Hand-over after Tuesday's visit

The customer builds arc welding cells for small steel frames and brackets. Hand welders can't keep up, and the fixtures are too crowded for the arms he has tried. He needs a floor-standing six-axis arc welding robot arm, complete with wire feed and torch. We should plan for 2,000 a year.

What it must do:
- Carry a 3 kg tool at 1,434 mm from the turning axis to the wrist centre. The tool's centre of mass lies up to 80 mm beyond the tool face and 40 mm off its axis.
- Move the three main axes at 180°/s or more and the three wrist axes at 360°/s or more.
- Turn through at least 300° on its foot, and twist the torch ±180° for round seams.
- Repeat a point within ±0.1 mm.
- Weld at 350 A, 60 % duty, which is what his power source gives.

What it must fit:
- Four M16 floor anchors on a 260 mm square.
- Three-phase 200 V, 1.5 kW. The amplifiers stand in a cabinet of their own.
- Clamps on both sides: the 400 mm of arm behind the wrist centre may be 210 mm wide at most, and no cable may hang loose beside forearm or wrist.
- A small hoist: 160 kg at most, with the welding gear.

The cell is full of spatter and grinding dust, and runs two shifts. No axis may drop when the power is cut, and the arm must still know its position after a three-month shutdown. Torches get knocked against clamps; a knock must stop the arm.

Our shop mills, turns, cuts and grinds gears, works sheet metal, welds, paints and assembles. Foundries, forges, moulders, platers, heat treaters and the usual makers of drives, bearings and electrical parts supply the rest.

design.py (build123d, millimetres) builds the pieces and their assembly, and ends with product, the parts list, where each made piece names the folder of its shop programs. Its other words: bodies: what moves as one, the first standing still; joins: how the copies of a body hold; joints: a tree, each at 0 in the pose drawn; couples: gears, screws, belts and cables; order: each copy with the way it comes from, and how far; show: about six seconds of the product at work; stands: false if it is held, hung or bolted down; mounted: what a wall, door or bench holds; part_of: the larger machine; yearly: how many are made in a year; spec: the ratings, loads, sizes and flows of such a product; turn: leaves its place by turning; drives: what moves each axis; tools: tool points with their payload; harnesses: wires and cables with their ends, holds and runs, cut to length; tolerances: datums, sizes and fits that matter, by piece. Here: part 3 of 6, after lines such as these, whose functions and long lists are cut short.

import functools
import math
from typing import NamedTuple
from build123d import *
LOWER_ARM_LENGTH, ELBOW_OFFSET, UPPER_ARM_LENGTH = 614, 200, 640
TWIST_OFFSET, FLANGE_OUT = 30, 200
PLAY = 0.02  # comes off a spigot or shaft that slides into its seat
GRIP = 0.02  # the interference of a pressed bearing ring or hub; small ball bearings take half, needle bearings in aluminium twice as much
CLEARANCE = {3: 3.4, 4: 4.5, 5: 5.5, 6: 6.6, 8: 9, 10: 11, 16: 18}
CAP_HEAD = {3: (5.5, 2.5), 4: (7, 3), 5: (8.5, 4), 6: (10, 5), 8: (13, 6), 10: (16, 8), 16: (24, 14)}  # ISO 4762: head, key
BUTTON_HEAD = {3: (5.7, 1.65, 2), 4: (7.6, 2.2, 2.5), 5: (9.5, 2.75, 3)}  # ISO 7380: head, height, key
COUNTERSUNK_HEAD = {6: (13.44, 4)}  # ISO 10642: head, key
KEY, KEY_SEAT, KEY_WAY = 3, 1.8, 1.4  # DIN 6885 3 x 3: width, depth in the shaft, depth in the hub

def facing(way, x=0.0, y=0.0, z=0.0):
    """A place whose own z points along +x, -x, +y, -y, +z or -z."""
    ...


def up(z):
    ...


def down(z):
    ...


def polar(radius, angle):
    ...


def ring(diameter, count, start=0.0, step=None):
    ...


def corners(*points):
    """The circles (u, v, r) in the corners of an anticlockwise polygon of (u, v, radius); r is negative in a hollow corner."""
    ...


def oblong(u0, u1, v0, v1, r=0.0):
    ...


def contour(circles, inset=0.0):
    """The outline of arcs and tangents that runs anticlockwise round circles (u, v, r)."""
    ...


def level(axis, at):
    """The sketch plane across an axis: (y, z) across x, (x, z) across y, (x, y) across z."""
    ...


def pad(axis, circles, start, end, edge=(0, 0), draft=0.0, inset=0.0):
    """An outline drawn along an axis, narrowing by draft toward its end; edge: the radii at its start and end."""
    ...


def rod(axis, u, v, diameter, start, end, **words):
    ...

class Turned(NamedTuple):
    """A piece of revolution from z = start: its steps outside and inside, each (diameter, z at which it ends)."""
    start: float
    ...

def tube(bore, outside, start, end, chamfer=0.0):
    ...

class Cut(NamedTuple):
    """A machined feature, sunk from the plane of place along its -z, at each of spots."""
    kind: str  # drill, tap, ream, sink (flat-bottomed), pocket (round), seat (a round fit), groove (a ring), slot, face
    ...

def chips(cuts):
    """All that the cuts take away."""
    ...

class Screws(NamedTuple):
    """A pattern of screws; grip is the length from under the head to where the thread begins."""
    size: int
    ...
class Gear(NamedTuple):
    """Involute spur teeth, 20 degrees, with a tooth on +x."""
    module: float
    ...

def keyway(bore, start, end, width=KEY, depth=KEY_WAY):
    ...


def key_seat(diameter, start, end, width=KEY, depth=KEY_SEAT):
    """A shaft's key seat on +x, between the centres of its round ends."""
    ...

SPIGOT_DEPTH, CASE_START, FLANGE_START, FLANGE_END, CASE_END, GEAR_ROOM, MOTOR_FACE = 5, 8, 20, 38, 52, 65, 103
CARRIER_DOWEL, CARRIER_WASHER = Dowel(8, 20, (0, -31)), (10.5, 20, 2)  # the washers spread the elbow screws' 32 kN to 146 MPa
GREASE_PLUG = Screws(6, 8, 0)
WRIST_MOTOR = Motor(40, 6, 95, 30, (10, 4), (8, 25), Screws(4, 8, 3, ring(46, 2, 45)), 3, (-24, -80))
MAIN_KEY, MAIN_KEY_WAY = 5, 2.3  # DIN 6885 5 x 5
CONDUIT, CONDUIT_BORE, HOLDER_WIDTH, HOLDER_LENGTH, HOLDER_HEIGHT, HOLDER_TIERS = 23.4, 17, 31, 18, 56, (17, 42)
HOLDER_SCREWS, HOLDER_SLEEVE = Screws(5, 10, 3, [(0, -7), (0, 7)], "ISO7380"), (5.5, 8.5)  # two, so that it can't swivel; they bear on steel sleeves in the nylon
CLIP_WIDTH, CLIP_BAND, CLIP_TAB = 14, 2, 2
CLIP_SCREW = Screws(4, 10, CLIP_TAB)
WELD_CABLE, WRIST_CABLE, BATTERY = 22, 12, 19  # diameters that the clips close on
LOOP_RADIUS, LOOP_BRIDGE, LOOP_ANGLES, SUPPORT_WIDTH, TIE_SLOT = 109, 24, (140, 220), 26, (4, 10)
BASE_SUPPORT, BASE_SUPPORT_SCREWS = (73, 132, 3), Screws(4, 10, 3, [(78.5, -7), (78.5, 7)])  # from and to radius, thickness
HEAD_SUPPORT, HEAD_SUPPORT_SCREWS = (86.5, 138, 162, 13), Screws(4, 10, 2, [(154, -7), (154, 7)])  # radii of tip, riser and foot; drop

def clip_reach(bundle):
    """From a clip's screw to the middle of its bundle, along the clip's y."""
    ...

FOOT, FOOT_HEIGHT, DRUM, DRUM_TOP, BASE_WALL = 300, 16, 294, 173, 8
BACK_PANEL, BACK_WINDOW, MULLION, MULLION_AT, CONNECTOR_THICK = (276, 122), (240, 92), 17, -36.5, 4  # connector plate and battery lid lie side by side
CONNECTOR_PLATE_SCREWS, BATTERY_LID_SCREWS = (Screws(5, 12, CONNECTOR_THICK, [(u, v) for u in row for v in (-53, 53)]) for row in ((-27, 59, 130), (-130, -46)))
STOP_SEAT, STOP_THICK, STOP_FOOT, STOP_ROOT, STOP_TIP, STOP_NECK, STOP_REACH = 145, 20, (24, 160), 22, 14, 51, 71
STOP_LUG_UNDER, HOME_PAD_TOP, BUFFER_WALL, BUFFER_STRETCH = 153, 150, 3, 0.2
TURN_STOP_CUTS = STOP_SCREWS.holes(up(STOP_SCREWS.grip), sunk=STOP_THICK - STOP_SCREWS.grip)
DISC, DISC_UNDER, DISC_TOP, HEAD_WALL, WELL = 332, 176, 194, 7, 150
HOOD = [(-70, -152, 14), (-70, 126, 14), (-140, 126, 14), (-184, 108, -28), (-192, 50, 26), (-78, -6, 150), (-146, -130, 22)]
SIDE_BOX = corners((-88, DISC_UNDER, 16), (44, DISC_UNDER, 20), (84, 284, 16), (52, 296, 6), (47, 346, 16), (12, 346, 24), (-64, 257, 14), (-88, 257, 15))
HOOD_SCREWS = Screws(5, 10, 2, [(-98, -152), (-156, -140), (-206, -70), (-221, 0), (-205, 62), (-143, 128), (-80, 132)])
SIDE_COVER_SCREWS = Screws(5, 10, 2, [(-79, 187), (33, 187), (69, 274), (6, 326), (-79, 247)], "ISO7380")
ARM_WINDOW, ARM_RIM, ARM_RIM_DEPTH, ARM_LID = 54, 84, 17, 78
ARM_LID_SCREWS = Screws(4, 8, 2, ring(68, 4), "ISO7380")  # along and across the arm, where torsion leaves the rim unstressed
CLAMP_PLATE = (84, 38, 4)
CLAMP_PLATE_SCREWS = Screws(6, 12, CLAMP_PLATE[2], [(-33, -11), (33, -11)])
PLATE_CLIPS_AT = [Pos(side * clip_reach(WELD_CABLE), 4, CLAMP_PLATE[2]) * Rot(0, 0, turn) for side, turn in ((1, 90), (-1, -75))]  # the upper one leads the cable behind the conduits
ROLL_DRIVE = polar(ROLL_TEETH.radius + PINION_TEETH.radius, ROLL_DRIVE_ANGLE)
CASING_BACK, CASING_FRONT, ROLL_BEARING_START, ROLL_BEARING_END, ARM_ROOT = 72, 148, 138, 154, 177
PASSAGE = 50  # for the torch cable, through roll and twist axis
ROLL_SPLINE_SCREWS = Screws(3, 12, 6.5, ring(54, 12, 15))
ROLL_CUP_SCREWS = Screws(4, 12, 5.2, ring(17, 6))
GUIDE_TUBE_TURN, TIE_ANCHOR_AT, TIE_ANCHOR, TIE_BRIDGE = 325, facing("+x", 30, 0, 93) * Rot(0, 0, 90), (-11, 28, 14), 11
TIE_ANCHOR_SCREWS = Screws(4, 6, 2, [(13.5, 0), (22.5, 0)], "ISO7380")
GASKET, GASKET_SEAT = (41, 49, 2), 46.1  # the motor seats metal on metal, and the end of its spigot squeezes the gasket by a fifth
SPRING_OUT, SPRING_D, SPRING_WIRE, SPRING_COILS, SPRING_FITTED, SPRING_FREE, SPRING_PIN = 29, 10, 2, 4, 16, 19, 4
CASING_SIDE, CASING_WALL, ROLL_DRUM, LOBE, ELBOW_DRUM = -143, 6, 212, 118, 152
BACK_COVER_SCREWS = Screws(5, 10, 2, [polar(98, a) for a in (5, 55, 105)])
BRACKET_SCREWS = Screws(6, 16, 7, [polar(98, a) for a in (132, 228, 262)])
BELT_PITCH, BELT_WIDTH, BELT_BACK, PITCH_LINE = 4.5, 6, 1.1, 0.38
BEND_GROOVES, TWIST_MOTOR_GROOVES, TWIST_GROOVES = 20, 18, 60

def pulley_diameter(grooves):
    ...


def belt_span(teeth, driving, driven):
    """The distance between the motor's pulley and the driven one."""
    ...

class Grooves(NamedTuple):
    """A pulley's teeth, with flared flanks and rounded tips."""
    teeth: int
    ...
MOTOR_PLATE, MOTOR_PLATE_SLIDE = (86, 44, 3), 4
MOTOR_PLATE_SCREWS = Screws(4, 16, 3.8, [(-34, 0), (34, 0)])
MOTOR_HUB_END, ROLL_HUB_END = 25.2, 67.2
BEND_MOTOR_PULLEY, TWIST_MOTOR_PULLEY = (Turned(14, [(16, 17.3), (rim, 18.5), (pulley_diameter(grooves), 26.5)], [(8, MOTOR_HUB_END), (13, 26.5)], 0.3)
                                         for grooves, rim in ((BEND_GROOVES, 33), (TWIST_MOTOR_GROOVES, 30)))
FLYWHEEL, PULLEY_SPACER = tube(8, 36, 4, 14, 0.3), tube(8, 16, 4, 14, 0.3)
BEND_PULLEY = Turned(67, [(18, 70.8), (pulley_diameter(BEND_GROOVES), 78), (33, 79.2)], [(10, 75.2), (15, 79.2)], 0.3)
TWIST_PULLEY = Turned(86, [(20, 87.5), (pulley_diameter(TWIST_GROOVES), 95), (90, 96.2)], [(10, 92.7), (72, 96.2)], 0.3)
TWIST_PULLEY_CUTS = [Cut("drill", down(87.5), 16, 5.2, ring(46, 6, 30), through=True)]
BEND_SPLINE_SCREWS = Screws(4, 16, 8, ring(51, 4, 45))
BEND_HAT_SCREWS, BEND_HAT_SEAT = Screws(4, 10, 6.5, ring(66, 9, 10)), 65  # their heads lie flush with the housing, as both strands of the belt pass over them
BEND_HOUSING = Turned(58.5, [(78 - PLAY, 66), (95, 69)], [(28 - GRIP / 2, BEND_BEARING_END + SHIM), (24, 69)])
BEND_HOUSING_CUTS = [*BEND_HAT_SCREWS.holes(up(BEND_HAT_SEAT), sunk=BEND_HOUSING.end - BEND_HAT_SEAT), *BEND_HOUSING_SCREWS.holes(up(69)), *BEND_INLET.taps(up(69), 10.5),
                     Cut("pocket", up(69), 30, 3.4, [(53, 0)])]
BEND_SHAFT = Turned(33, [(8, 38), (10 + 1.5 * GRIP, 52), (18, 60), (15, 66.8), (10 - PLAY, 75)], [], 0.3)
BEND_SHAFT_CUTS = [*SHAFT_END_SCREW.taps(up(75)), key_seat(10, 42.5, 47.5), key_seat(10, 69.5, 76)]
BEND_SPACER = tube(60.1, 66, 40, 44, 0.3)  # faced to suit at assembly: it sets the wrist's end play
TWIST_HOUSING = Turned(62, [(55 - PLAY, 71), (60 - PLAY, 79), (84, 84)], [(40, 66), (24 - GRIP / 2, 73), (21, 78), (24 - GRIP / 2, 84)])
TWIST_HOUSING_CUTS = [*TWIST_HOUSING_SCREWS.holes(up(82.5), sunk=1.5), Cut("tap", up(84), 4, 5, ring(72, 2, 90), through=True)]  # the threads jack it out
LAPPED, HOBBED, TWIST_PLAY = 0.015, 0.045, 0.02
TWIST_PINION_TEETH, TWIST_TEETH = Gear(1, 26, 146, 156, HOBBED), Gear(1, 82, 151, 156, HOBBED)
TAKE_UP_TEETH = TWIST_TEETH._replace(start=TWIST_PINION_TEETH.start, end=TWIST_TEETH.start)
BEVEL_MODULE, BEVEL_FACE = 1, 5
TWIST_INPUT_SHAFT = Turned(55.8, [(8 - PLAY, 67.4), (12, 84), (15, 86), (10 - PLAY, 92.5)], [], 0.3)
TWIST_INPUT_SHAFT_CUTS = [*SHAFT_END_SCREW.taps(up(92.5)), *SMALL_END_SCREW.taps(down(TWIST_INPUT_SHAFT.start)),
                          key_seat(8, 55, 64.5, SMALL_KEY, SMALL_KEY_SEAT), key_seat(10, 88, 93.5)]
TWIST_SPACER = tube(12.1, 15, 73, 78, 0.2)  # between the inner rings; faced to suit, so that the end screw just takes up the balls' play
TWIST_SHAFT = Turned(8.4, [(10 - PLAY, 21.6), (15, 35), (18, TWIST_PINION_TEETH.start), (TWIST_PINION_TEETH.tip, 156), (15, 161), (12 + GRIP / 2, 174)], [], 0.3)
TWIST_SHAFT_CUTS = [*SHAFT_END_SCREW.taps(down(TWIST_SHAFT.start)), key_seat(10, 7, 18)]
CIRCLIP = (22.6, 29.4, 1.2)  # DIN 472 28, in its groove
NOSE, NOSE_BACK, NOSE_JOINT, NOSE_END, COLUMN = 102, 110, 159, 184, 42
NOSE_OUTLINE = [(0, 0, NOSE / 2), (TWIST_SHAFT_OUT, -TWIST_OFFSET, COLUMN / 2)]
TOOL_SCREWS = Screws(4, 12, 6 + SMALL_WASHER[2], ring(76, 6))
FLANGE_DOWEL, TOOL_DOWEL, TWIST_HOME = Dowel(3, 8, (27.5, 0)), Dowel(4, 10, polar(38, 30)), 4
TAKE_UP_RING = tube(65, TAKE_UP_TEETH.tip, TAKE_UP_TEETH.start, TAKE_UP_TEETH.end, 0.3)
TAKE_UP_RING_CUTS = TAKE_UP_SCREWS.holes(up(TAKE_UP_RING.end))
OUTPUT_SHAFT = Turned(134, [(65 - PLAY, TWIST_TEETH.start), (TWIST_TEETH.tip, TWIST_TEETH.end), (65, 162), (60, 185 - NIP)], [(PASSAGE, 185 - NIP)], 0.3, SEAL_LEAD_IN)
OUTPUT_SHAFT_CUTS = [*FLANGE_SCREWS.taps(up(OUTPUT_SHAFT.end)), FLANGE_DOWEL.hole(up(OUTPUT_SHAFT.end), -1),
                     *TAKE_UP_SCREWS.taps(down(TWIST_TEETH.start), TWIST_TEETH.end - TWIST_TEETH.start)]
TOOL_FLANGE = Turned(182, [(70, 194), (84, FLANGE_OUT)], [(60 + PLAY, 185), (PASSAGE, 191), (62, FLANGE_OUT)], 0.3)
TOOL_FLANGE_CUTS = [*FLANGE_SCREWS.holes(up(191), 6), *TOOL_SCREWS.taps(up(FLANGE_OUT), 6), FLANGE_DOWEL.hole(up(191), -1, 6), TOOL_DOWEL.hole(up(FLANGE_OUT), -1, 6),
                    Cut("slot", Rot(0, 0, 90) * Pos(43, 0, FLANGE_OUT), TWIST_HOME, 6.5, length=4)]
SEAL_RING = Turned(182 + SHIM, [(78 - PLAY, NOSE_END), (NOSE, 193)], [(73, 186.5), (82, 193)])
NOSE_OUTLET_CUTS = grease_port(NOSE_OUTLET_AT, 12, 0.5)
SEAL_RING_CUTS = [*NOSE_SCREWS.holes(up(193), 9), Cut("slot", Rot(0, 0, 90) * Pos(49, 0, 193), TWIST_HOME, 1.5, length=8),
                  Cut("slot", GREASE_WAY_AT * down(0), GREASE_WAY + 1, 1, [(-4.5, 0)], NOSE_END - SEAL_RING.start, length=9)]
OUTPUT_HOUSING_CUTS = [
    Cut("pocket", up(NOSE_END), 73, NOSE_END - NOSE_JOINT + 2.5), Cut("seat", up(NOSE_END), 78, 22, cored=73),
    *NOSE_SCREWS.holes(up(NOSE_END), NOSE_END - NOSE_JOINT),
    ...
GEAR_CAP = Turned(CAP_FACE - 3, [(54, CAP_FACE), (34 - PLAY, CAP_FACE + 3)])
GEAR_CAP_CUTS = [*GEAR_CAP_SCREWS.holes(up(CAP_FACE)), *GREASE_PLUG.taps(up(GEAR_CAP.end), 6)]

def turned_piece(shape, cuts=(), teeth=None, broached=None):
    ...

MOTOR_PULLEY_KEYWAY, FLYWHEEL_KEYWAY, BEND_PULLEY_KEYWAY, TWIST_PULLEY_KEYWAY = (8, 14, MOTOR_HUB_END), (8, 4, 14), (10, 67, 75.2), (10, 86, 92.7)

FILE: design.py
def make_bend_motor_pulley():
    return turned_piece(BEND_MOTOR_PULLEY, teeth=Grooves(BEND_GROOVES, 18.5, 26.5), broached=MOTOR_PULLEY_KEYWAY)


def make_twist_motor_pulley():
    return turned_piece(TWIST_MOTOR_PULLEY, teeth=Grooves(TWIST_MOTOR_GROOVES, 18.5, 26.5), broached=MOTOR_PULLEY_KEYWAY)


def make_flywheel():
    return turned_piece(FLYWHEEL, broached=FLYWHEEL_KEYWAY)


def make_pulley_spacer():
    return turned_piece(PULLEY_SPACER, broached=FLYWHEEL_KEYWAY)


def make_bend_pulley():
    return turned_piece(BEND_PULLEY, teeth=Grooves(BEND_GROOVES, 70.8, 78), broached=BEND_PULLEY_KEYWAY)


def make_twist_pulley():
    return turned_piece(TWIST_PULLEY, TWIST_PULLEY_CUTS, Grooves(TWIST_GROOVES, 87.5, 95), TWIST_PULLEY_KEYWAY)


def make_bend_input_housing():
    return turned_piece(BEND_HOUSING, BEND_HOUSING_CUTS)


def make_bend_input_shaft():
    return turned_piece(BEND_SHAFT, BEND_SHAFT_CUTS)


def make_bend_spacer():
    return turned_piece(BEND_SPACER)


def make_twist_input_housing():
    return turned_piece(TWIST_HOUSING, TWIST_HOUSING_CUTS)


def make_twist_input_shaft():
    return turned_piece(TWIST_INPUT_SHAFT, TWIST_INPUT_SHAFT_CUTS)


def make_twist_input_spacer():
    return turned_piece(TWIST_SPACER)


def make_twist_pinion_shaft():
    return turned_piece(TWIST_SHAFT, TWIST_SHAFT_CUTS, TWIST_PINION_TEETH)


def make_twist_output_gear():
    return turned_piece(OUTPUT_SHAFT, OUTPUT_SHAFT_CUTS, TWIST_TEETH)


def make_twist_gear_ring():
    return turned_piece(TAKE_UP_RING, TAKE_UP_RING_CUTS, TAKE_UP_TEETH)


def make_tool_flange():
    return turned_piece(TOOL_FLANGE, TOOL_FLANGE_CUTS)


def make_bearing_retainer():
    return turned_piece(SEAL_RING, SEAL_RING_CUTS)


def make_gear_cap():
    return turned_piece(GEAR_CAP, GEAR_CAP_CUTS)


def make_pinion_spring():
    return turned_piece(tube(SPRING_D - 2 * SPRING_WIRE, SPRING_D, 0, SPRING_FITTED))


# The torch is live. Its mount is an insulator, with 17 mm between the sensor's screws and the flange's.
SENSOR_FACE = 236
SENSOR_SCREWS, SENSOR_DOWEL = Screws(4, 14, TOOL_SCREWS.grip, ring(40, 4, 45)), TOOL_DOWEL._replace(spot=(20, 0))
TORCH_MOUNT = Turned(FLANGE_OUT - 4, [(62 - 4 * PLAY, FLANGE_OUT), (86, FLANGE_OUT + 6), (66, 222), (60, SENSOR_FACE)], [(PASSAGE, SENSOR_FACE - 6), (30, SENSOR_FACE)], 1)
LEAD_WINDOW = Cut("slot", facing("+y", 0, 33, 219) * Rot(0, 0, 90), 13, 10, length=7)  # the shock sensor's lead comes out here
TORCH_MOUNT_CUTS = [LEAD_WINDOW, *TOOL_SCREWS.holes(down(FLANGE_OUT), 6), *SENSOR_SCREWS.holes(down(SENSOR_FACE - 6), 6),
                    TOOL_DOWEL.hole(up(FLANGE_OUT), 1, 6), SENSOR_DOWEL.hole(up(SENSOR_FACE - 6), 1, 6)]
# The welding terminal's nose keys it in the bush, whose flats key it in the connector plate; the collar overlaps the bush, and reaches past the base's wall
TERMINAL_BORE, TERMINAL_SLEEVE, TERMINAL_FLATS, TERMINAL_BODY, TERMINAL_SHOULDER, TERMINAL_SEAT, TERMINAL_PLAY = 16.2, 26, 22, 32, 22, 6, 0.3
TERMINAL_BUSH = Turned(-14, [(TERMINAL_SLEEVE, 0), (TERMINAL_BODY, 16)], [(TERMINAL_BORE, TERMINAL_SEAT), (TERMINAL_SHOULDER + TERMINAL_PLAY, 16)], 0.3)
TERMINAL_KEY = Cut("slot", Pos(7, 0, TERMINAL_SEAT), 5, 7, length=3)
TERMINAL_BUSH_CUTS = [TERMINAL_KEY, Cut("slot", down(0), 10, 0, [(0, side * (TERMINAL_FLATS + 10) / 2) for side in (-1, 1)], -TERMINAL_BUSH.start, length=16)]
TERMINAL_COLLAR = Turned(0, [(TERMINAL_BODY, 22)], [(TERMINAL_SLEEVE + TERMINAL_PLAY, 11), (TERMINAL_BORE, 22)], 0.3)


def make_terminal_bush():
    return turned_piece(TERMINAL_BUSH, TERMINAL_BUSH_CUTS)


def make_terminal_collar():
    return turned_piece(TERMINAL_COLLAR)


def make_torch_mount():
    return turned_piece(TORCH_MOUNT, TORCH_MOUNT_CUTS)


OUTPUT_SPIGOT = (86 - PLAY, 2)


def make_twist_output_housing():
    with BuildPart() as housing:
        with BuildSketch(Plane.XY.offset(NOSE_JOINT)):
            add(Face(contour(NOSE_OUTLINE)))
        extrude(amount=NOSE_END - NOSE_JOINT)
        with BuildSketch(Plane.XY.offset(NOSE_JOINT)):
            Circle(OUTPUT_SPIGOT[0] / 2)
        extrude(amount=-OUTPUT_SPIGOT[1])
        add(chips(OUTPUT_HOUSING_CUTS + NOSE_OUTLET_CUTS), mode=Mode.SUBTRACT)
    return housing.part


# ---- Sheet pieces
SHEET = 2
SOCKETS_AT, SOCKET_LENGTHS = [(88, 0), (30, 0)], (103, 83)  # between the screws of heavy-duty housings 16B and 10B, so that their leads can't be swapped
SOCKET_SCREWS = Screws(4, 8, 5, [(u + du, side * length / 2) for (u, _), length in zip(SOCKETS_AT, SOCKET_LENGTHS) for du in (-16, 16) for side in (-1, 1)])
WELD_STUD_AT, GAS_UNION_AT, GREASE_UNION_AT, BULKHEAD = (-10, 26), (-10, -8), (-10, -34), 16
EARTH_STUDS_AT, EARTH_STUD, RING_TERMINAL = [(59, 30), (59, -39)], (5, 16), 1
BOARD, BOARD_AT, STANDOFF = (56, 40, 1.6), (-80, -20), 10
BOARD_SCREWS = Screws(3, 6, BOARD[2], [(u, v) for u in (-23, 23) for v in (-15, 15)], "ISO7380")
BATTERY_CLIP_AT = Pos(-88, 10, 0) * Rot(180, 0, 180)
THIN_CLIP_SCREW = Screws(4, 6, CLIP_TAB)
GUARD_AT, GUARD = (-116, 80), (56, 64, 46, 18)  # width, length, height, flange
HOOD_WINDOW, HOOD_SLIT, GROMMET = oblong(-140, -92, 56, 110, 12), [(-106, 70, 13), (-62, 36, 13)], 1.5  # the slit lets the cover slide in round the laid cables
RIVET_BUSH = Turned(-4, [(9.5, 0), (6.7, SHEET)], [(4, SHEET)], 0)
GUARD_SCREWS = Screws(4, 8, SHEET, [(-38, 0), (38, 0)], "ISO7380")
HOOD_CLAMP, HOOD_CLAMP_SCREWS = 36, THIN_CLIP_SCREW._replace(spots=[(-10, 0), (10, 0)])
HOOD_CLAMP_AT = Pos(-124 + clip_reach(WELD_CABLE), -64, SHEET) * Rot(0, 0, 90)
RATING_PLATE, RATING_PLATE_AT = (32, 94, 1), Pos(-176, -9, SHEET)
BRACKET_THICK, BRACKET_RADIUS, BRACKET_SIDE, BRACKET_LEFT, SHELF_TOP, SHELF_TAIL, SHELF_BACK, SHELF_FRONT = 5, 7, -89, 22, 146, -152, -112, 40
BRACKET_BACK = CASING_BACK - SHEET - BRACKET_THICK
CHEEK_FRONT, CHEEK_FOOT, BENDS_END = BRACKET_BACK - BRACKET_RADIUS, SHELF_TOP + BRACKET_RADIUS, BRACKET_SIDE + BRACKET_THICK + BRACKET_RADIUS
# The cheek's leg hangs on the upper screw. A tab bent down from the shelf takes the two lower ones, so that the shelf carries the feeder's side loads edgewise
LEG_FOOT, LEG_TOP, LEG_EDGE, TAB_RIGHT, TAB_LEFT, TAB_FOOT = 162, 282, -52, -83, -4, 93
TAB_TOP, RELIEF_FRONT, RELIEF_END = SHELF_TOP - BRACKET_THICK - BRACKET_RADIUS, 52, -70
BRACKET_FRONT = [(BENDS_END, LEG_FOOT, 0), (LEG_EDGE, LEG_FOOT, 6), (LEG_EDGE, LEG_TOP, 6), (BENDS_END, LEG_TOP, 0)]  # y, z
BRACKET_TAB = [(TAB_RIGHT, TAB_TOP, 0), (TAB_RIGHT, 116, 6), (-24, TAB_FOOT, 6), (TAB_LEFT, TAB_FOOT, 6), (TAB_LEFT, TAB_TOP, 0)]  # y, z
BRACKET_CHEEK = [(SHELF_BACK, CHEEK_FOOT, 0), (SHELF_FRONT, CHEEK_FOOT, 0), (SHELF_FRONT, LEG_FOOT, 6), (CHEEK_FRONT, LEG_FOOT, 0), (CHEEK_FRONT, LEG_TOP, 0),
                 (40, 266, 20), (-30, 242, 8), (-30, 167, 6), (SHELF_BACK, 167, 4)]  # x, z
SHELF_RELIEF = [(SHELF_FRONT, RELIEF_END, 5), (RELIEF_FRONT, RELIEF_END, 5), (RELIEF_FRONT, TAB_RIGHT, 3)]  # x, y
SHELF_EDGE = [(-22, TAB_LEFT, 30), (-50, BRACKET_LEFT, 8), (SHELF_TAIL, BRACKET_LEFT, 8), (SHELF_TAIL, -14, 8), (-125, -18, 10), (SHELF_BACK, -40, 12)]  # x, y
# The feeder is live: it stands on four stand-off insulators round its centre of mass. Their screws draw shelf and brass insert together, with no plastic between,
# and are countersunk, as the welding leads pass under them
INSULATOR, INSULATOR_ACROSS, INSULATOR_INSERT = 20, 19, tube(6, 12, 0, 8)
INSULATOR_STUD = Turned(INSULATOR - 6, [(12, INSULATOR), (6, INSULATOR + 8)], [], 0)
FEEDER_FOOT = SHELF_TOP + INSULATOR
FEEDER_SCREWS = Screws(6, 12, BRACKET_THICK, [(-100, -62), (-138, 0), (-50, -62), (-50, 0)], "ISO10642")
SHELF_CLIP_AT = Pos(-66, -41) * down(SHELF_TOP - BRACKET_THICK) * Rot(0, 0, 45)


def plate(outline, thickness, holes=(), windows=()):
    """A flat piece; holes are (diameter, spots), windows are outlines."""
    with BuildPart() as piece:
        with BuildSketch():
            add(Face(contour(outline)))
            for window in windows:
                add(Face(contour(window)), mode=Mode.SUBTRACT)
            for diameter, spots in holes:
                with Locations(*spots):
                    Circle(diameter / 2, mode=Mode.SUBTRACT)
        extrude(amount=thickness)
    return piece.part


def centred(width, height, r=0.0, at=(0, 0)):
    return oblong(at[0] - width / 2, at[0] + width / 2, at[1] - height / 2, at[1] + height / 2, r)


def shifted(spots, by):
    return [(u + by[0], v + by[1]) for u, v in spots]


def passing(screws):
    return CLEARANCE[screws.size], screws.spots


CONNECTOR_PLATE_TAPS, BATTERY_LID_TAPS = [(4, SOCKET_SCREWS.spots), (10, [GREASE_UNION_AT])], [(4, [tuple(BATTERY_CLIP_AT.position)[:2]])]
RIVET_BUSHES_AT = [*shifted(GUARD_SCREWS.spots, GUARD_AT), *(tuple((HOOD_CLAMP_AT * Pos(*spot)).position)[:2] for spot in HOOD_CLAMP_SCREWS.spots)]
CLAMP_PLATE_TAPS = [(4, [tuple(place.position)[:2] for place in PLATE_CLIPS_AT])]


def make_connector_plate():
    holes = [passing(CONNECTOR_PLATE_SCREWS), (BULKHEAD + 0.5, [GAS_UNION_AT]), (EARTH_STUD[0], EARTH_STUDS_AT), *CONNECTOR_PLATE_TAPS]
    width, height = BACK_PANEL
    windows = [centred(36, length - 17, 2, at) for at, length in zip(SOCKETS_AT, SOCKET_LENGTHS)]
    with BuildPart() as panel:
        add(plate(oblong(MULLION_AT + 0.5, width / 2, -height / 2, height / 2, 10), CONNECTOR_THICK, holes, windows))
        with BuildSketch(), Locations(WELD_STUD_AT):
            Circle((TERMINAL_SLEEVE + TERMINAL_PLAY) / 2)
            Rectangle(TERMINAL_BODY, TERMINAL_FLATS + TERMINAL_PLAY, mode=Mode.INTERSECT)
        extrude(amount=CONNECTOR_THICK, mode=Mode.SUBTRACT)
    return panel.part


TIE_SLOTS = [centred(*TIE_SLOT, 1, (LOOP_RADIUS + side * LOOP_BRIDGE / 2, 0)) for side in (-1, 1)]  # beside the bridge that the bundle is tied to


def turn_stop_outline():
    along, across = STOP_FOOT[0] / 2, STOP_FOOT[1] / 2
    right = [(-along, -across, 4), (along, -across, 4), (along, -STOP_ROOT / 2, 5), (STOP_NECK, -STOP_TIP / 2, 0), (STOP_REACH, -STOP_TIP / 2, 2)]
    return corners(*right, *((x, -y, r) for x, y, r in right[::-1]))


def make_turn_stop():
    with BuildPart() as stop:
        with BuildSketch():
            add(Face(contour(turn_stop_outline())))
        extrude(amount=STOP_THICK)
        add(chips(TURN_STOP_CUTS), mode=Mode.SUBTRACT)
    return stop.part


def make_base_cable_support():
    start, end, thickness = BASE_SUPPORT
    return plate(oblong(start, end, -SUPPORT_WIDTH / 2, SUPPORT_WIDTH / 2, 3), thickness, [passing(BASE_SUPPORT_SCREWS)], TIE_SLOTS)


def make_head_cable_support():
    """It hangs through the head's window, and is screwed on from above."""
    (tip, riser, foot, drop), t = HEAD_SUPPORT, SHEET
    with BuildPart() as support:
        with BuildSketch(Plane.XZ):
            add(Face(contour(corners((tip, -drop, 0), (riser + t, -drop, 2 * t), (riser + t, 0, t), (foot, 0, 0), (foot, t, 0), (riser, t, 2 * t), (riser, t - drop, t), (tip, t - drop, 0)))))
        extrude(amount=SUPPORT_WIDTH / 2, both=True)
        add([pad("z", slot, -drop, t - drop) for slot in TIE_SLOTS], mode=Mode.SUBTRACT)
        with Locations(*HEAD_SUPPORT_SCREWS.spots):
            Hole(CLEARANCE[4] / 2)
    return support.part


def make_wrist_cable_anchor():
    start, end, width = TIE_ANCHOR
    return plate(oblong(start, end, -width / 2, width / 2, 3), SHEET, [passing(TIE_ANCHOR_SCREWS)], [centred(TIE_SLOT[0], width / 2, 1, (side * TIE_BRIDGE / 2, 0)) for side in (-1, 1)])


def make_battery_lid():
    holes = [passing(BATTERY_LID_SCREWS), (4.2, shifted(BOARD_SCREWS.spots, BOARD_AT)), *BATTERY_LID_TAPS]
    width, height = BACK_PANEL
    return plate(oblong(-width / 2, MULLION_AT - 0.5, -height / 2, height / 2, 10), CONNECTOR_THICK, holes)


def make_hood_cover():
    outline = [(x, y, r - 1.5) for x, y, r in HOOD]
    return plate(outline, SHEET, [passing(HOOD_SCREWS), (RIVET_BUSH.outside[1][0], RIVET_BUSHES_AT)], [oblong(-68, 0, -200, 200), [(0, 0, WELL / 2 + 1)], HOOD_WINDOW, HOOD_SLIT])


def make_rating_plate():
    return plate(centred(*RATING_PLATE[:2], 2), RATING_PLATE[2])


def make_side_cover():
    return plate(SIDE_BOX, SHEET, [passing(SIDE_COVER_SCREWS)])


def make_lower_arm_cover():
    return plate([(0, 0, ARM_LID / 2)], SHEET, [passing(ARM_LID_SCREWS)])


def make_casing_back_cover():
    return plate([(0, 0, ROLL_DRUM / 2 - 1)], SHEET, [passing(BACK_COVER_SCREWS), passing(BRACKET_SCREWS), (58, [(0, 0)]), (LOBE - 2, [ROLL_DRIVE])])


def make_hose_clamp_plate():
    return plate(centred(*CLAMP_PLATE[:2], 2), CLAMP_PLATE[2], [passing(CLAMP_PLATE_SCREWS), *CLAMP_PLATE_TAPS])


def make_wrist_motor_plate():
    slots = [[(u - MOTOR_PLATE_SLIDE / 2, v, CLEARANCE[4] / 2), (u + MOTOR_PLATE_SLIDE / 2, v, CLEARANCE[4] / 2)] for u, v in MOTOR_PLATE_SCREWS.spots]
    return plate(centred(*MOTOR_PLATE[:2], 8), MOTOR_PLATE[2], [passing(WRIST_MOTOR.screws), (WRIST_MOTOR.spigot + 0.3, [(0, 0)])], slots)


def make_roll_motor_gasket():
    bore, outside, thickness = GASKET
    return plate([(0, 0, outside / 2)], thickness, [(bore, [(0, 0)])])


def make_cable_guard():
    width, length, height, flange = GUARD
    half, t = width / 2, SHEET
    right = [(half - t, height - t, t), (half - t, 0, 2 * t), (half + flange, 0, 0), (half + flange, t, 0), (half, t, t), (half, height, 2 * t)]
    with BuildPart() as guard:
        with BuildSketch(Plane.XZ):
            add(Face(contour(corners(*right, *((-x, z, r) for x, z, r in right[::-1])))))
        extrude(amount=length / 2, both=True)
        with Locations(*GUARD_SCREWS.spots):
            Hole(CLEARANCE[4] / 2)
    return guard.part


def make_feeder_bracket():
    t, inner = BRACKET_THICK, BENDS_END
    with BuildPart() as bracket:
        add(pad("y", corners(*BRACKET_CHEEK), BRACKET_SIDE, BRACKET_SIDE + t))
        add([pad("x", corners(*outline), BRACKET_BACK, BRACKET_BACK + t) for outline in (BRACKET_FRONT, BRACKET_TAB)])
        add(pad("z", corners((SHELF_BACK, inner, 0), (SHELF_FRONT, inner, 0), *SHELF_RELIEF, (CHEEK_FRONT, TAB_RIGHT, 0), (CHEEK_FRONT, TAB_LEFT, 0), *SHELF_EDGE),
                SHELF_TOP - t, SHELF_TOP))
        revolve(Face(level("x", CHEEK_FRONT) * contour(oblong(TAB_RIGHT, TAB_LEFT, SHELF_TOP - t, SHELF_TOP))), Axis((CHEEK_FRONT, 0, TAB_TOP), (0, 1, 0)), 90)
        revolve(Face(level("y", inner) * contour(oblong(BRACKET_BACK, BRACKET_BACK + t, LEG_FOOT, LEG_TOP))), Axis((CHEEK_FRONT, inner, 0), (0, 0, -1)), 90)
        revolve(Face(level("y", inner) * contour(oblong(SHELF_BACK, SHELF_FRONT, SHELF_TOP - t, SHELF_TOP))), Axis((0, inner, CHEEK_FOOT), (-1, 0, 0)), 90)
        add([rod("x", y, ELBOW_OFFSET + z, CLEARANCE[6], BRACKET_BACK, CASING_BACK) for y, z in BRACKET_SCREWS.spots], mode=Mode.SUBTRACT)
        with Locations(down(SHELF_TOP - t)), Locations(*FEEDER_SCREWS.flipped.spots):
            CounterSinkHole(CLEARANCE[FEEDER_SCREWS.size] / 2, COUNTERSUNK_HEAD[FEEDER_SCREWS.size][0] / 2, t, 90)
        add(chips(THIN_CLIP_SCREW.taps(SHELF_CLIP_AT, t)), mode=Mode.SUBTRACT)
    return bracket.part


def make_battery_board():
    return plate(centred(*BOARD[:2]), BOARD[2], [(3.2, BOARD_SCREWS.spots)])


# ---- Bought pieces. Motors and reducers are built for the robot, with standard flanges and short shafts; teeth, windings and rollers inside a unit are left out
def hexagon(across, start, end):
    return pad("z", [(*spot, 0) for spot in ring(across / math.cos(math.pi / 6), 6)], start, end)


@functools.cache
def screw_of(size, length, standard):
    r, tip = size / 2, min(0.12 * size, 0.6)
    if standard == "ISO4762":
        (head, key), height = CAP_HEAD[size], size
        crown = [(head / 2, 0.9 * size), (head / 2 - 0.09 * size, size)]
    else:
        head, height, key = BUTTON_HEAD[size]
        crown = [(head / 2, 0.15 * height), (0.44 * head, 0.45 * height), (0.34 * head, 0.78 * height), (0.22 * head, height)]
    with BuildPart() as screw:
        with BuildSketch(Plane.XZ):
            Polygon((0, -length), (r - tip, -length), (r, tip - length), (r, 0), (head / 2, 0), *crown, (0, height), align=None)
        revolve()
        add(hexagon(key, 0.45 * height, height), mode=Mode.SUBTRACT)
    return screw.part


def countersunk_screw(size, length):
    (head, key), r, tip = COUNTERSUNK_HEAD[size], size / 2, 0.6
    with BuildPart() as screw:
        with BuildSketch(Plane.XZ):
            Polygon((0, -length), (r - tip, -length), (r, tip - length), (r, r - head / 2), (head / 2, 0), (0, 0), align=None)
        revolve()
        add(hexagon(key, -0.44 * size, 0), mode=Mode.SUBTRACT)
    return screw.part


def make_screw(screws):
    if screws.standard == "ISO10642":
        return countersunk_screw(screws.size, screws.length)
    return screw_of(screws.size, screws.length, screws.standard)


def make_ring(bore, outside, width, chamfer=0.0):
    return turned_piece(tube(bore, outside, 0, width, chamfer))


def make_inner_ring(bore, outside, width):
    return make_ring(bore, bore + 0.3 * (outside - bore), width, 0.2)


def make_outer_ring(bore, outside, width):
    """With its rolling elements and shields, which stand back from the faces."""
    land, shield = outside - 0.3 * (outside - bore), bore + 0.3 * (outside - bore) + 0.06
    return turned_piece(Turned(0, [(outside, width)], [(land, 0.3), (shield, width - 0.3), (land, width)], 0))


def make_lip_seal(shaft, outside, width):
    r, rim = shaft / 2, outside / 2
    with BuildPart() as seal:
        with BuildSketch(Plane.XZ):
            Polygon((r + 0.6, 0), (rim, 0), (rim, width), (rim - 1.4, width), (rim - 1.4, 1.4), (r + 2, 1.4), (r + 1.8, width - 1), (r + 0.5, width - 1), (r - 0.2, width - 2), align=None)
        revolve()
    return seal.part


CORD, CORD_GROOVE, CORD_DEPTH = 2, 2.7, 1.6


def make_face_ring(diameter):
    with BuildPart() as o_ring:
        Torus(diameter / 2, CORD / 2)
    return o_ring.part


def make_o_ring(seat):
    return make_face_ring(seat - 2 * CORD_DEPTH + CORD)


def make_turn_stop_buffer():
    blade = oblong(-STOP_TIP / 2, STOP_TIP / 2, 0, STOP_THICK)
    with BuildPart() as buffer:
        add(pad("x", blade, STOP_NECK, STOP_REACH, inset=-BUFFER_WALL))
        add(pad("x", centred(STOP_TIP - 2 * BUFFER_STRETCH, STOP_THICK - 2 * BUFFER_STRETCH, 0, (0, STOP_THICK / 2)), STOP_NECK, STOP_REACH), mode=Mode.SUBTRACT)
    return buffer.part


def make_edge_grommet():
    with BuildPart() as grommet:
        add(pad("z", HOOD_WINDOW, -1, SHEET + 1, inset=-GROMMET))
        add(plate([(u, v, r + GROMMET + 1) for u, v, r in HOOD_WINDOW], SHEET, windows=[HOOD_WINDOW]), mode=Mode.SUBTRACT)
        add([pad("z", HOOD_WINDOW, -1, SHEET + 1, inset=GROMMET), pad("z", HOOD_SLIT, -1, SHEET + 1, inset=-3)], mode=Mode.SUBTRACT)
    return grommet.part


def grooved(diameter, middle, end):
    """The steps of a spigot with an O-ring's groove."""
    return [(diameter - PLAY, middle - CORD_GROOVE / 2), (diameter - 2 * CORD_DEPTH, middle + CORD_GROOVE / 2), (diameter - PLAY, end)]


def make_key(length, width=KEY):
    with BuildPart() as key:
        with BuildSketch():
            SlotOverall(length, width)
        extrude(amount=width)
    return key.part


def key_at(z, diameter=10, depth=KEY_SEAT):
    return key_seat(diameter, z, z).place * up(-depth)


def make_dowel(dowel):
    """A diamond pin: its free half bears on two lands only, on x, so that it clocks the joint and leaves centring to the spigot"""
    r, half, land, play = dowel.d / 2, dowel.length / 2, 0.3 * dowel.d, 0.004 * dowel.d
    with BuildPart() as pin:
        add(make_ring(0, dowel.d + GRIP, dowel.length, 0.1 * dowel.d))
        with BuildSketch(Plane.XY.offset(half)):
            Circle(r + 1)
            with BuildSketch(mode=Mode.SUBTRACT):
                Circle(r - play / 2)
                Polygon((r, -land / 2), (r, land / 2), (0, 0.75 * r), (-r, land / 2), (-r, -land / 2), (0, -0.75 * r), align=None, mode=Mode.INTERSECT)
        extrude(amount=half, mode=Mode.SUBTRACT)
    return pin.part


def make_circlip():
    bore, outside, width = CIRCLIP
    with BuildPart() as circlip:
        with BuildSketch():
            Circle(outside / 2)
            Circle(bore / 2, mode=Mode.SUBTRACT)
            Rectangle(outside, 6, align=(Align.MIN, Align.CENTER), mode=Mode.SUBTRACT)
            with Locations(*ring((bore + outside) / 2 - 0.6, 2, -22, 44)):
                Circle(0.8, mode=Mode.SUBTRACT)
        extrude(amount=width)
    return circlip.part


CASE_CORD, MOTOR_CORD, CRANK, CRANK_FOOT = 45, 2.6, 16, 26


def make_reducer_case(reducer, tapped=False):
    screws, bore = reducer.case_screws, reducer.carrier - 10
    shape = Turned(CASE_START, [(reducer.case, FLANGE_START), (reducer.flange, FLANGE_END), *grooved(reducer.case, CASE_CORD, CASE_END)],
                   [(bore + 8.1, 21), (bore + 0.1, 39), (bore + 8.1, CASE_END)], 0.3)
    return turned_piece(shape, [Cut("sink", up(FLANGE_END), screws.size if tapped else CLEARANCE[screws.size], FLANGE_END - FLANGE_START, screws.spots),
                                reducer.case_dowel.hole(up(FLANGE_END), -1)])


def cranks(reducer):
    return ring(2 * reducer.crank_out, 3, 90)


def make_reducer_carrier(reducer):
    bore = reducer.carrier - 10
    shape = Turned(0, [(reducer.carrier - PLAY, CASE_START - 0.5), (bore + 8, 20.95), (bore, 39.05), (bore + 8, CASE_END)], [(30, CASE_END)], 0.3)
    return turned_piece(shape, [Cut("sink", up(21), reducer.carrier_screws.size, 21, reducer.carrier_screws.spots), CARRIER_DOWEL.hole(up(0), 1),
                                Cut("sink", up(CASE_END), CRANK + 0.06, CASE_END - CRANK_FOOT, cranks(reducer)),
                                Cut("sink", up(44.05), CRANK + 6.1, 14.1, cranks(reducer))])


def make_reducer_crank(reducer):
    gear = reducer.crank_gear
    return turned_piece(Turned(CRANK_FOOT + 0.5, [(CRANK, 30), (CRANK + 6, 44), (CRANK, gear.start), (gear.tip, gear.end)], [], 0), teeth=gear)


def socket_mouth(motor):
    return -motor.square / 2 - (12 if motor.square > 60 else 4)

def make_motor(motor):
    """Flange, stator, brake and encoder."""
    half, big, screws = motor.square / 2, motor.square > 60, motor.screws
    brake, encoder = -0.55 * motor.length, -0.8 * motor.length
    notch = screws.spots[0][0] - CAP_HEAD[screws.size][0] / 2 - 1
    with BuildPart() as case:
        add(pad("z", centred(motor.square, motor.square, 0.14 * motor.square if big else 4), -motor.flange, 0))
        with BuildSketch(Plane.XY.offset(-motor.flange)):
            RectangleRounded(motor.square - 2, motor.square - 2, 3)
            with PolarLocations((notch + 15) * math.sqrt(2), 4, 45, rotate=False):
                RectangleRounded(30, 30, CAP_HEAD[screws.size][0] / 2 + 1, mode=Mode.SUBTRACT)
            if big:
                with PolarLocations(half, 4), Locations((0, -0.35 * half), (0, 0.35 * half)):
                    Rectangle(7, 5, mode=Mode.SUBTRACT)
        extrude(amount=(brake if big else encoder) + motor.flange)
        if big:
            with BuildSketch(Plane.XY.offset(brake)):
                Circle(half - 3)
                with PolarLocations(half - 3, 24):
                    Rectangle(6, 3, mode=Mode.SUBTRACT)
            extrude(amount=encoder - brake)
        add(rod("z", 0, 0, 0.86 * motor.square, encoder, -motor.length, edge=(0, 0.07 * motor.square)))
        revolve(Turned(0, grooved(motor.spigot, MOTOR_CORD, 5) if big else [(motor.spigot - PLAY, 2.5)], [(0.8 * motor.spigot, 5 if big else 2.5)], 0).section(), Axis.Z)
        for z in motor.sockets:
            add(pad("x", centred(18, 12, 1, (0, z)) if motor is WRIST_MOTOR else [(0, z, 12 if big else 8)], -0.7 * half, socket_mouth(motor)))
        revolve(rotor_shape(motor, 0.05).section(), Axis.Z, mode=Mode.SUBTRACT)
        add(Cut("sink", up(0), screws.size if motor is WRIST_MOTOR else CLEARANCE[screws.size], motor.flange, screws.spots).solids(), mode=Mode.SUBTRACT)
    return case.part


def rotor_shape(motor, gap=0.0):
    journal, length = motor.collar[0] + 2 * gap, motor.length
    steps = [(journal, -0.74 * length - gap), (0.6 * motor.square + 10 * gap, -0.7 * length + gap), (journal, -0.58 * length - gap), (0.56 * motor.square + 10 * gap, -motor.flange - 4 + gap)]
    return Turned(-0.9 * length - gap, [*steps, (journal, motor.collar[1]), (motor.shaft[0] - PLAY, motor.shaft[1])], [], 0)


def make_rotor(motor):
    """Shaft with magnets, brake disc and key."""
    (diameter, end), width = motor.shaft, MAIN_KEY if motor.square > 60 else KEY
    with BuildPart() as rotor:
        revolve(rotor_shape(motor).section(), Axis.Z)
        add(keyway(diameter, motor.collar[1] + 2, end - (3 if width > KEY else 1), width - PLAY, 0.4 * width))
        add(rod("z", 0, 0, motor.end_screw, end - 14, end), mode=Mode.SUBTRACT)
    return rotor.part


def make_roll_circular_spline():
    return turned_piece(tube(43, 60 - PLAY, 59.5, 66), ROLL_SPLINE_SCREWS.holes(up(66)))


def make_roll_flexspline():
    return turned_piece(Turned(59.5, [(42.8, 88), (29, 92)], [(41.8, 87), (10, 92)], 0), ROLL_CUP_SCREWS.holes(up(92), 5))


# The roll's wave generator centres itself in the flexspline: it floats on its hub, which drives it through an Oldham disc
GENERATOR_NECK, OLDHAM_FLOAT, OLDHAM_TONGUE = 13, 0.25, (4, 1.5)
OLDHAM_DISC = tube(GENERATOR_NECK + 2 * OLDHAM_FLOAT, 20, 57.5, 60)
GENERATOR_HUB = Turned(55, [(20, OLDHAM_DISC.start), (GENERATOR_NECK, 66.1), (16, ROLL_HUB_END)], [(8, ROLL_HUB_END)], 0)


def oldham_tongues(side, play=0.0):
    """The pair toward the hub (side -1), or the pair across it toward the cam (side 1); with play, their slots."""
    (width, height), face = OLDHAM_TONGUE, OLDHAM_DISC.end if side > 0 else OLDHAM_DISC.start
    with BuildPart() as tongues:
        with BuildSketch(Plane.XY.offset(face)):
            Circle(OLDHAM_DISC.outside[0][0] / 2 + 2 * OLDHAM_FLOAT * bool(play))
            Circle(GENERATOR_NECK / 2 + OLDHAM_FLOAT * (not play), mode=Mode.SUBTRACT)
            Rectangle(30, width, rotation=90 * (side < 0), mode=Mode.INTERSECT)
        extrude(amount=side * (height + 5 * play))
    return tongues.part


def make_roll_generator_hub():
    with BuildPart() as hub:
        add(turned_piece(GENERATOR_HUB, broached=(8, GENERATOR_HUB.start, ROLL_HUB_END)))
        add(oldham_tongues(-1, PLAY), mode=Mode.SUBTRACT)
    return hub.part


def make_roll_oldham_disc():
    with BuildPart() as disc:
        revolve(OLDHAM_DISC.section(), Axis.Z)
        add([oldham_tongues(side) for side in (-1, 1)])
    return disc.part


def make_roll_wave_generator():
    with BuildPart() as cam:
        revolve(tube(OLDHAM_DISC.inside[0][0], 41.7, OLDHAM_DISC.end, 66, 0.3).section(), Axis.Z)
        add(oldham_tongues(1, PLAY), mode=Mode.SUBTRACT)
    return cam.part


def make_bend_circular_spline():
    return turned_piece(tube(41, 60 - PLAY, 38, 54), BEND_SPLINE_SCREWS.holes(up(46), sunk=8))


def make_bend_flexspline():
    with BuildPart() as hat:
        revolve(Turned(41, [(40.8, 54.5), (78 - PLAY, 58.5)], [(39.8, 55.2), (56, 58.5)], 0).section(), Axis.Z)
        add(Cut("sink", up(58.5), 4, 4, BEND_HAT_SCREWS.spots).solids(), mode=Mode.SUBTRACT)
    return hat.part


def make_bend_wave_generator():
    return turned_piece(Turned(39, [(18, 42), (39.7, 48), (18, 52)], [(10, 52)], 0.3), broached=(10, 39, 52))


def make_bevel_gear(bevel, mate):
    """The apex of its pitch cone is the origin; a tooth lies on +x."""
    m, radius, distance = BEVEL_MODULE, BEVEL_MODULE * bevel.teeth / 2, BEVEL_MODULE * mate.teeth / 2
    cone = math.hypot(radius, distance)
    sine, cosine = radius / cone, distance / cone
    toe, back_cone = 1 - BEVEL_FACE / cone, Gear(m, bevel.teeth / cosine, 0, 0, LAPPED)

    def heel(height, scale=1.0):
        return (radius + height * cosine) * scale, (distance - height * sine) * scale

    def gap(scale):
        flank = [(*heel(h * m, scale), 180 / bevel.teeth - back_cone.half_tooth(back_cone.radius + h * m) / cosine) for h in (-1.25, -0.6, 0, 0.55, 1.15)]
        return Wire.make_polygon([(*polar(r, side * a), z) for side in (1, -1) for r, z, a in flank[::side]])

    with BuildPart() as gear:
        with BuildSketch(Plane.XZ):
            inner, outer = heel(-1.6 * m, toe), heel(-2.2 * m)
            Polygon((bevel.bore / 2, bevel.front), (inner[0] - 1, bevel.front), inner, heel(m, toe), heel(m), outer,
                    (bevel.hub / 2, outer[1] + 0.5), (bevel.hub / 2, bevel.back), (bevel.bore / 2, bevel.back), align=None)
        revolve()
        with PolarLocations(0, bevel.teeth, 180 / bevel.teeth):
            add(Solid.make_loft([gap(toe - 0.03), gap(1.04)], ruled=True), mode=Mode.SUBTRACT)
        add(keyway(bevel.bore, bevel.front, bevel.back, *bevel.key), mode=Mode.SUBTRACT)
    return gear.part


def make_belt(teeth, driving, driven):
    """From the motor's pulley at the origin along x; the teeth that lie in the pulleys' grooves are left out"""
    span = belt_span(teeth, driving, driven)
    wheels = [(0, 0, pulley_diameter(driving) / 2), (span, 0, pulley_diameter(driven) / 2)]
    inside, tooth = list(contour(wheels).edges().filter_by(GeomType.CIRCLE)), [(-1.4, 0), (-0.7, 1.6), (0.7, 1.6), (1.4, 0)]
    for strand in contour(wheels).edges().filter_by(GeomType.LINE):
        along = Plane(strand @ 0, x_dir=strand % 0, z_dir=(0, 0, 1))
        flanks = [along.from_local_coords((k * BELT_PITCH + u, v, 0)) for k in range(3, int(strand.length / BELT_PITCH) - 3) for u, v in tooth]
        inside += Wire.make_polygon([strand @ 0, *flanks, strand @ 1], close=False).edges()
    with BuildPart() as belt:
        extrude(Face(contour(wheels, -BELT_BACK), [Wire(inside)]), BELT_WIDTH, dir=(0, 0, 1), clean=False)
    return belt.part


def make_clip(bundle, width=CLIP_WIDTH, screws=CLIP_SCREW):
    """A cushioned P-clip on its screws' seat; the bundle runs along x."""
    reach, outer = clip_reach(bundle), bundle / 2 + CLIP_BAND
    with BuildPart() as clip:
        with BuildSketch(Plane.YZ):
            add(Face(contour(oblong(-6, reach, 0, CLIP_TAB))))
            with Locations((reach, outer + 0.2)):
                Circle(outer)
                Circle(bundle / 2, mode=Mode.SUBTRACT)
        extrude(amount=width / 2, both=True)
        with Locations(*screws.spots):
            Hole(CLEARANCE[screws.size] / 2)
    return clip.part


def make_conduit_holder():
    """Two tiers; a saddle on a film hinge snaps shut over the first conduit, and a lid over the second."""
    half = HOLDER_WIDTH / 2
    with BuildPart() as holder:
        with BuildSketch(Plane.YZ):
            add(Face(contour(corners((-half, 0, 1), (half, 0, 1), (half, HOLDER_HEIGHT, 12), (-half, HOLDER_HEIGHT, 12)))))
            with Locations(*((0, z) for z in HOLDER_TIERS)):
                Circle(CONDUIT / 2, mode=Mode.SUBTRACT)
                Rectangle(HOLDER_WIDTH, 0.3, align=Align.MIN, mode=Mode.SUBTRACT)
        extrude(amount=HOLDER_LENGTH / 2, both=True)
        with Locations(up(HOLDER_HEIGHT)), Locations(*HOLDER_SCREWS.spots):
            CounterBoreHole(HOLDER_SLEEVE[1] / 2, 5.25, HOLDER_HEIGHT - HOLDER_SCREWS.grip)
    return holder.part


SOCKET_BACK = -14


def make_base_socket(length):
    """Bulkhead housing with its insert and locking lever; length lies between its screws."""
    half = length / 2 - 5.5
    with BuildPart() as socket:
        add(plate(centred(43, length + 10, 4), SOCKET_SCREWS.grip, [(CLEARANCE[4], [(u, v) for u, v, _ in centred(32, length)])]))
        add(pad("z", centred(43, length - 10, 5), 0, 28))
        add(pad("z", centred(35, length - 18, 2), SOCKET_BACK, 0))
        add(pad("z", centred(35, length - 18, 2), 16, 28), mode=Mode.SUBTRACT)
        with Locations(up(21)), GridLocations(5, length / 10, 6, 7):
            Cylinder(0.8, 10)
        add([pad("y", [(0, 17, 5), (25, 31, 4)], side * half, side * (half + 2)) for side in (1, -1)])
        add(rod("y", 25, 31, 7, -half, half))
    return socket.part


# Feed-throughs, with a shoulder outside and a thread inside
WELD_TERMINAL = Turned(-55, [(BULKHEAD, 0), (TERMINAL_SHOULDER, 10), (12, 26)])
GAS_UNION = Turned(-18, [(12, -12), (BULKHEAD, 0), (21, 10), (14, 26)], [(6, 26)])
GREASE_UNION = Turned(-12, [(8, -CONNECTOR_THICK), (10, 0), (14, 12)], [(4, 2), (GREASE_PLUG.size, 12)])
LEAD_CLAMP, LEAD_SEATS = 26, [(0, -6), (0, 6)]
# A disc spring keeps 3.9 kN on the insulators as they settle. The current doesn't depend on it: the lead clamp is jammed on the nut, brass on brass
TERMINAL_WASHER, TERMINAL_NUT = (17, 30, 3), (BULKHEAD, 24, 8)
TERMINAL_SPRING = (16.3, 31.5, 1.75, 1.9)  # bore, outside, thickness, fitted height; free it is 2.45 high


def make_welding_terminal():
    with BuildPart() as terminal:
        revolve(WELD_TERMINAL.section(), Axis.Z)
        add(TERMINAL_KEY._replace(place=up(-TERMINAL_SEAT) * TERMINAL_KEY.place, d=TERMINAL_KEY.d - 0.1, depth=TERMINAL_KEY.depth - 0.5).solids())
    return terminal.part


def make_disc_spring(bore, outside, thickness, height):
    with BuildPart() as spring:
        with BuildSketch(Plane.XZ):
            Polygon((outside / 2, 0), (outside / 2, thickness), (bore / 2 + 1, height), (bore / 2, height), (bore / 2, height - thickness), (outside / 2 - 2, 0), align=None)
        revolve()
    return spring.part


def make_lead_clamp():
    """It locks the welding terminal's nut, and has a seat and a set screw for each lead."""
    with BuildPart() as clamp:
        add(hexagon(24, 0, LEAD_CLAMP))
        add(rod("z", 0, 0, BULKHEAD, 0, 11), mode=Mode.SUBTRACT)
        add([rod("z", *seat, 9, LEAD_CLAMP - 1, LEAD_CLAMP) for seat in LEAD_SEATS], mode=Mode.SUBTRACT)
        add(rod("y", 0, 18, 8, -13.5, 13.5))
    return clamp.part


def make_nut(size, across, height):
    with BuildPart() as nut:
        add(hexagon(across, 0, height))
        Hole(size / 2)
    return nut.part


def make_earth_nut():
    """Self-locking, with a nylon insert."""
    with BuildPart() as nut:
        add(make_nut(5, 8, 6.2))
        with BuildSketch(Plane.XZ):
            Polygon((0, 0), (4, 0), (4.7, 0.5), (4.7, 4.2), (4, 4.7), (3.75, 4.7), (3.2, 6.2), (0, 6.2), align=None)
        revolve(mode=Mode.INTERSECT)
    return nut.part


def make_anchor():
    """The part of a floor anchor that stands above the floor, with washer and nut."""
    with BuildPart() as anchor:
        revolve(Turned(-FOOT_HEIGHT, [(16, 0), (30, 3), (16, 34)], [], 1).section(), Axis.Z)
        add(hexagon(24, 3, 16))
    return anchor.part


FEEDER_MOTOR_AT, FEEDER_TOP, FEEDER_BACK, FEEDER_FRONT, FEEDER_NOSE, FEEDER_SIDE, FEED_PLATE = (-125, -16), 250, -168, -34, -8, -35, 8
FEEDER_NECK, FEEDER_GEARBOX = 58, [(-132, 216, 34), (FEEDER_FRONT - 17, ELBOW_OFFSET + 3, 16), (-98, 226, 26)]
FEEDER_MOTOR = Turned(-9, [(FEEDER_NECK, 38), (66, 52), (70, 74), (77, 80), (74, 114), (77, 127), (60, 130)], [], 3)
FEED_ROLLS, FEED_ROLL, WIRE_INLET = (-134, -86), 26, FEEDER_BACK - 16
SOLENOID_AT, SOLENOID = Pos(-87, -60, FEEDER_FOOT + 14), Turned(-2, [(24, 30), (18, 33), (32, 45), (22, 48)], [], 2)
# The sleeve over the feeder's valve and plugs hangs aslant beside the gearbox, and passes the lower arm when the elbow folds back.
# Rows of z, x, y, radius; between its three lengths the ties draw it in.
SLEEVE = [[(107, -163, -62, 7), (114, -162, -62, 17), (134, -157, -62, 26), (152, -152, -62, 27), (166, -148, -63, 24)],
          [(172, -148, -63, 24), (188, -146, -63, 26), (210, -142, -63, 26), (234, -137, -66, 23), (252, -133, -68, 21)],
          [(258, -133, -68, 21), (267, -128, -68, 21.5), (277, -123, -68, 21), (285, -119, -68, 15)]]
SLEEVE_WAISTS = [rows[-1] for rows in SLEEVE[:2]]
TIE_WIDTH, VALVE_NIPPLE, VALVE_PORTS_AT, CONTROL_SOCKET_AT = 6, facing("+y", -140, FEEDER_SIDE, 202), Pos(-130, -37, 129), facing("-x", FEEDER_BACK - 2, -24, 226)
# The torch cable's own ends, which pass the arm's bores: a pin clamped in the feeder, and a coupling screwed into the sensor
# The feeder's slit nose squeezes the pin's shank, and its screw lies in the shank's groove. Gas enters the pin between two O-rings, ahead of the close wire guide in its tip.
PIN_SHANK, PIN_NOSE, PIN_STEP, PIN_GAS, PIN_RINGS, GAS_WAY = 16, 14, -33, -43.5, (-49.5, -37.5), 3
CLAMP_WIDTH, CLAMP_SLIT, CLAMP_BACK, PIN_LOCK = 28, 1.5, -30, -19
PIN_SCREW, PIN_SCREW_AT = Screws(6, 25, (CLAMP_WIDTH + CLAMP_SLIT) / 2), facing("+y", PIN_LOCK, CLAMP_WIDTH / 2, ELBOW_OFFSET + 10)
POWER_PIN = Turned(-54, [*grooved(PIN_NOSE, PIN_RINGS[0], PIN_GAS - 2), (PIN_NOSE - 3, PIN_GAS + 2), *grooved(PIN_NOSE, PIN_RINGS[1], PIN_STEP),
                         (PIN_SHANK - PLAY, PIN_LOCK - 2.5), (PIN_SHANK - 2.5, PIN_LOCK + 2.5), (PIN_SHANK - PLAY, FEEDER_NOSE), (30, FEEDER_NOSE + 14)],
                   [(1.4, PIN_GAS - 3), (4, FEEDER_NOSE + 14)], 0.2)
# M8 sockets for the shock sensor's lead, on the feeder's front and the sensor's side
SHOCK_SOCKET, FEEDER_SOCKET_AT, SENSOR_SOCKET_AT = 12, facing("+x", -30, -45, 205), Pos(0, 34) * down(281)
TORCH_COUPLING = Turned(SENSOR_FACE - 22, [(28, SENSOR_FACE - 8), (BULKHEAD, SENSOR_FACE + 3)], [(3, SENSOR_FACE + 3)], 1)


def make_feeder():
    """Motor, gearbox and feed rolls, in the casing's frame; the wire leaves on the roll axis."""
    with BuildPart() as feeder:
        add(pad("z", [(*FEEDER_SCREWS.spots[k], 10) for k in (0, 2, 3, 1)], FEEDER_FOOT, FEEDER_FOOT + 14, (0, 2)))  # foot
        add(pad("y", FEEDER_GEARBOX, FEEDER_SIDE, FEED_PLATE - 20, (4, 0)))  # worm gearbox
        add(pad("y", oblong(FEEDER_BACK, FEEDER_FRONT, FEEDER_FOOT + 2, 244, 14), FEED_PLATE - 24, FEED_PLATE + 6, (3, 3)))  # feed plate
        add(Solid.revolve(FEEDER_MOTOR.section(), 360, Axis.Z).moved(Pos(*FEEDER_MOTOR_AT, FEEDER_TOP)))
        add([rod("z", *spot, 7, FEEDER_TOP + 77, FEEDER_TOP + 122, edge=(0, 2)) for spot in shifted(ring(73, 4, -20), FEEDER_MOTOR_AT)])  # tie bolts
        add(Solid.revolve(SOLENOID.section(), 360, Axis.Z).moved(SOLENOID_AT))
        add([rod("z", *spot, 4, -3, 26).moved(SOLENOID_AT) for spot in ring(24, 5, -160, 35)])
        add(pad("x", corners((-70, FEEDER_FOOT + 10, 0), (-30, FEEDER_FOOT + 10, 0), (-30, 216, 0), (-38, 216, 0)), -64, -59))  # gusset
        add(rod("y", 0, 39, 10, 0, 30).moved(SOLENOID_AT))
        add([rod("y", x, z, 8, FEEDER_SIDE + 4, FEEDER_SIDE - 4, edge=(0, 1)) for x, z in ((-50, 194), (-84, 234))])  # heads of the gearbox's screws
        add([rod("y", x, ELBOW_OFFSET + side * (FEED_ROLL + 1) / 2, FEED_ROLL, FEED_PLATE, 26, edge=(0, 2)) for x in FEED_ROLLS for side in (-1, 1)])
        add(pad("y", [(-150, 235, 6), (-56, 235, 5)], FEED_PLATE, 25, (1, 1)))  # pressure arm
        add(rod("z", -60, 21, 18, 236, 268, edge=(0, 3)))  # its knob
        add(rod("z", 0, 0, 18, -20, 0).moved(CONTROL_SOCKET_AT))
        add(rod("z", 0, 0, 10, 0, 12).moved(VALVE_NIPPLE), mode=Mode.SUBTRACT)
        add(pad("x", centred(CLAMP_WIDTH, 34, 3, (0, ELBOW_OFFSET + 3)), -36, FEEDER_NOSE))
        add(pad("z", [(0, 0, SHOCK_SOCKET / 2), (14, 0, SHOCK_SOCKET / 2)], -14, 0).moved(FEEDER_SOCKET_AT))
        add(rod("x", 0, ELBOW_OFFSET, 16, WIRE_INLET, FEEDER_BACK + 4))  # wire inlet
        add(Cut("sink", up(FEEDER_FOOT + 12), 6, 12, FEEDER_SCREWS.spots).solids(), mode=Mode.SUBTRACT)
        add(rod("x", 0, ELBOW_OFFSET, 3, WIRE_INLET, FEEDER_NOSE), mode=Mode.SUBTRACT)
        add([rod("x", 0, ELBOW_OFFSET, d, start - 1, FEEDER_NOSE) for d, start in ((PIN_NOSE, POWER_PIN.start), (PIN_SHANK, PIN_STEP))], mode=Mode.SUBTRACT)
        add([pad("z", oblong(CLAMP_BACK, FEEDER_NOSE, -CLAMP_SLIT / 2, CLAMP_SLIT / 2), ELBOW_OFFSET, ELBOW_OFFSET + 21),
             pad("z", oblong(CLAMP_BACK - CLAMP_SLIT, CLAMP_BACK, -CLAMP_SLIT / 2, CLAMP_WIDTH), ELBOW_OFFSET - 15, ELBOW_OFFSET + 21)], mode=Mode.SUBTRACT)
        add(chips([*PIN_SCREW.holes(PIN_SCREW_AT), *PIN_SCREW.taps(PIN_SCREW_AT, CLAMP_WIDTH)]), mode=Mode.SUBTRACT)
        nipple = (VALVE_NIPPLE * up(13)).position
        add([rod("x", nipple.Y, nipple.Z, GAS_WAY + 1, nipple.X, PIN_GAS + GAS_WAY), rod("y", PIN_GAS, nipple.Z, GAS_WAY, nipple.Y, 0)], mode=Mode.SUBTRACT)
    return feeder.part


def make_power_pin():
    return turned_piece(POWER_PIN, [Cut("drill", facing("-x", -PIN_NOSE / 2, 0, PIN_GAS), GAS_WAY, PIN_NOSE, through=True)])


def make_feeder_insulator():
    with BuildPart() as body:
        add(hexagon(INSULATOR_ACROSS, 0, INSULATOR))
        for metal in (INSULATOR_INSERT._replace(inside=[]), INSULATOR_STUD):
            revolve(metal.section(), Axis.Z, mode=Mode.SUBTRACT)
    return body.part
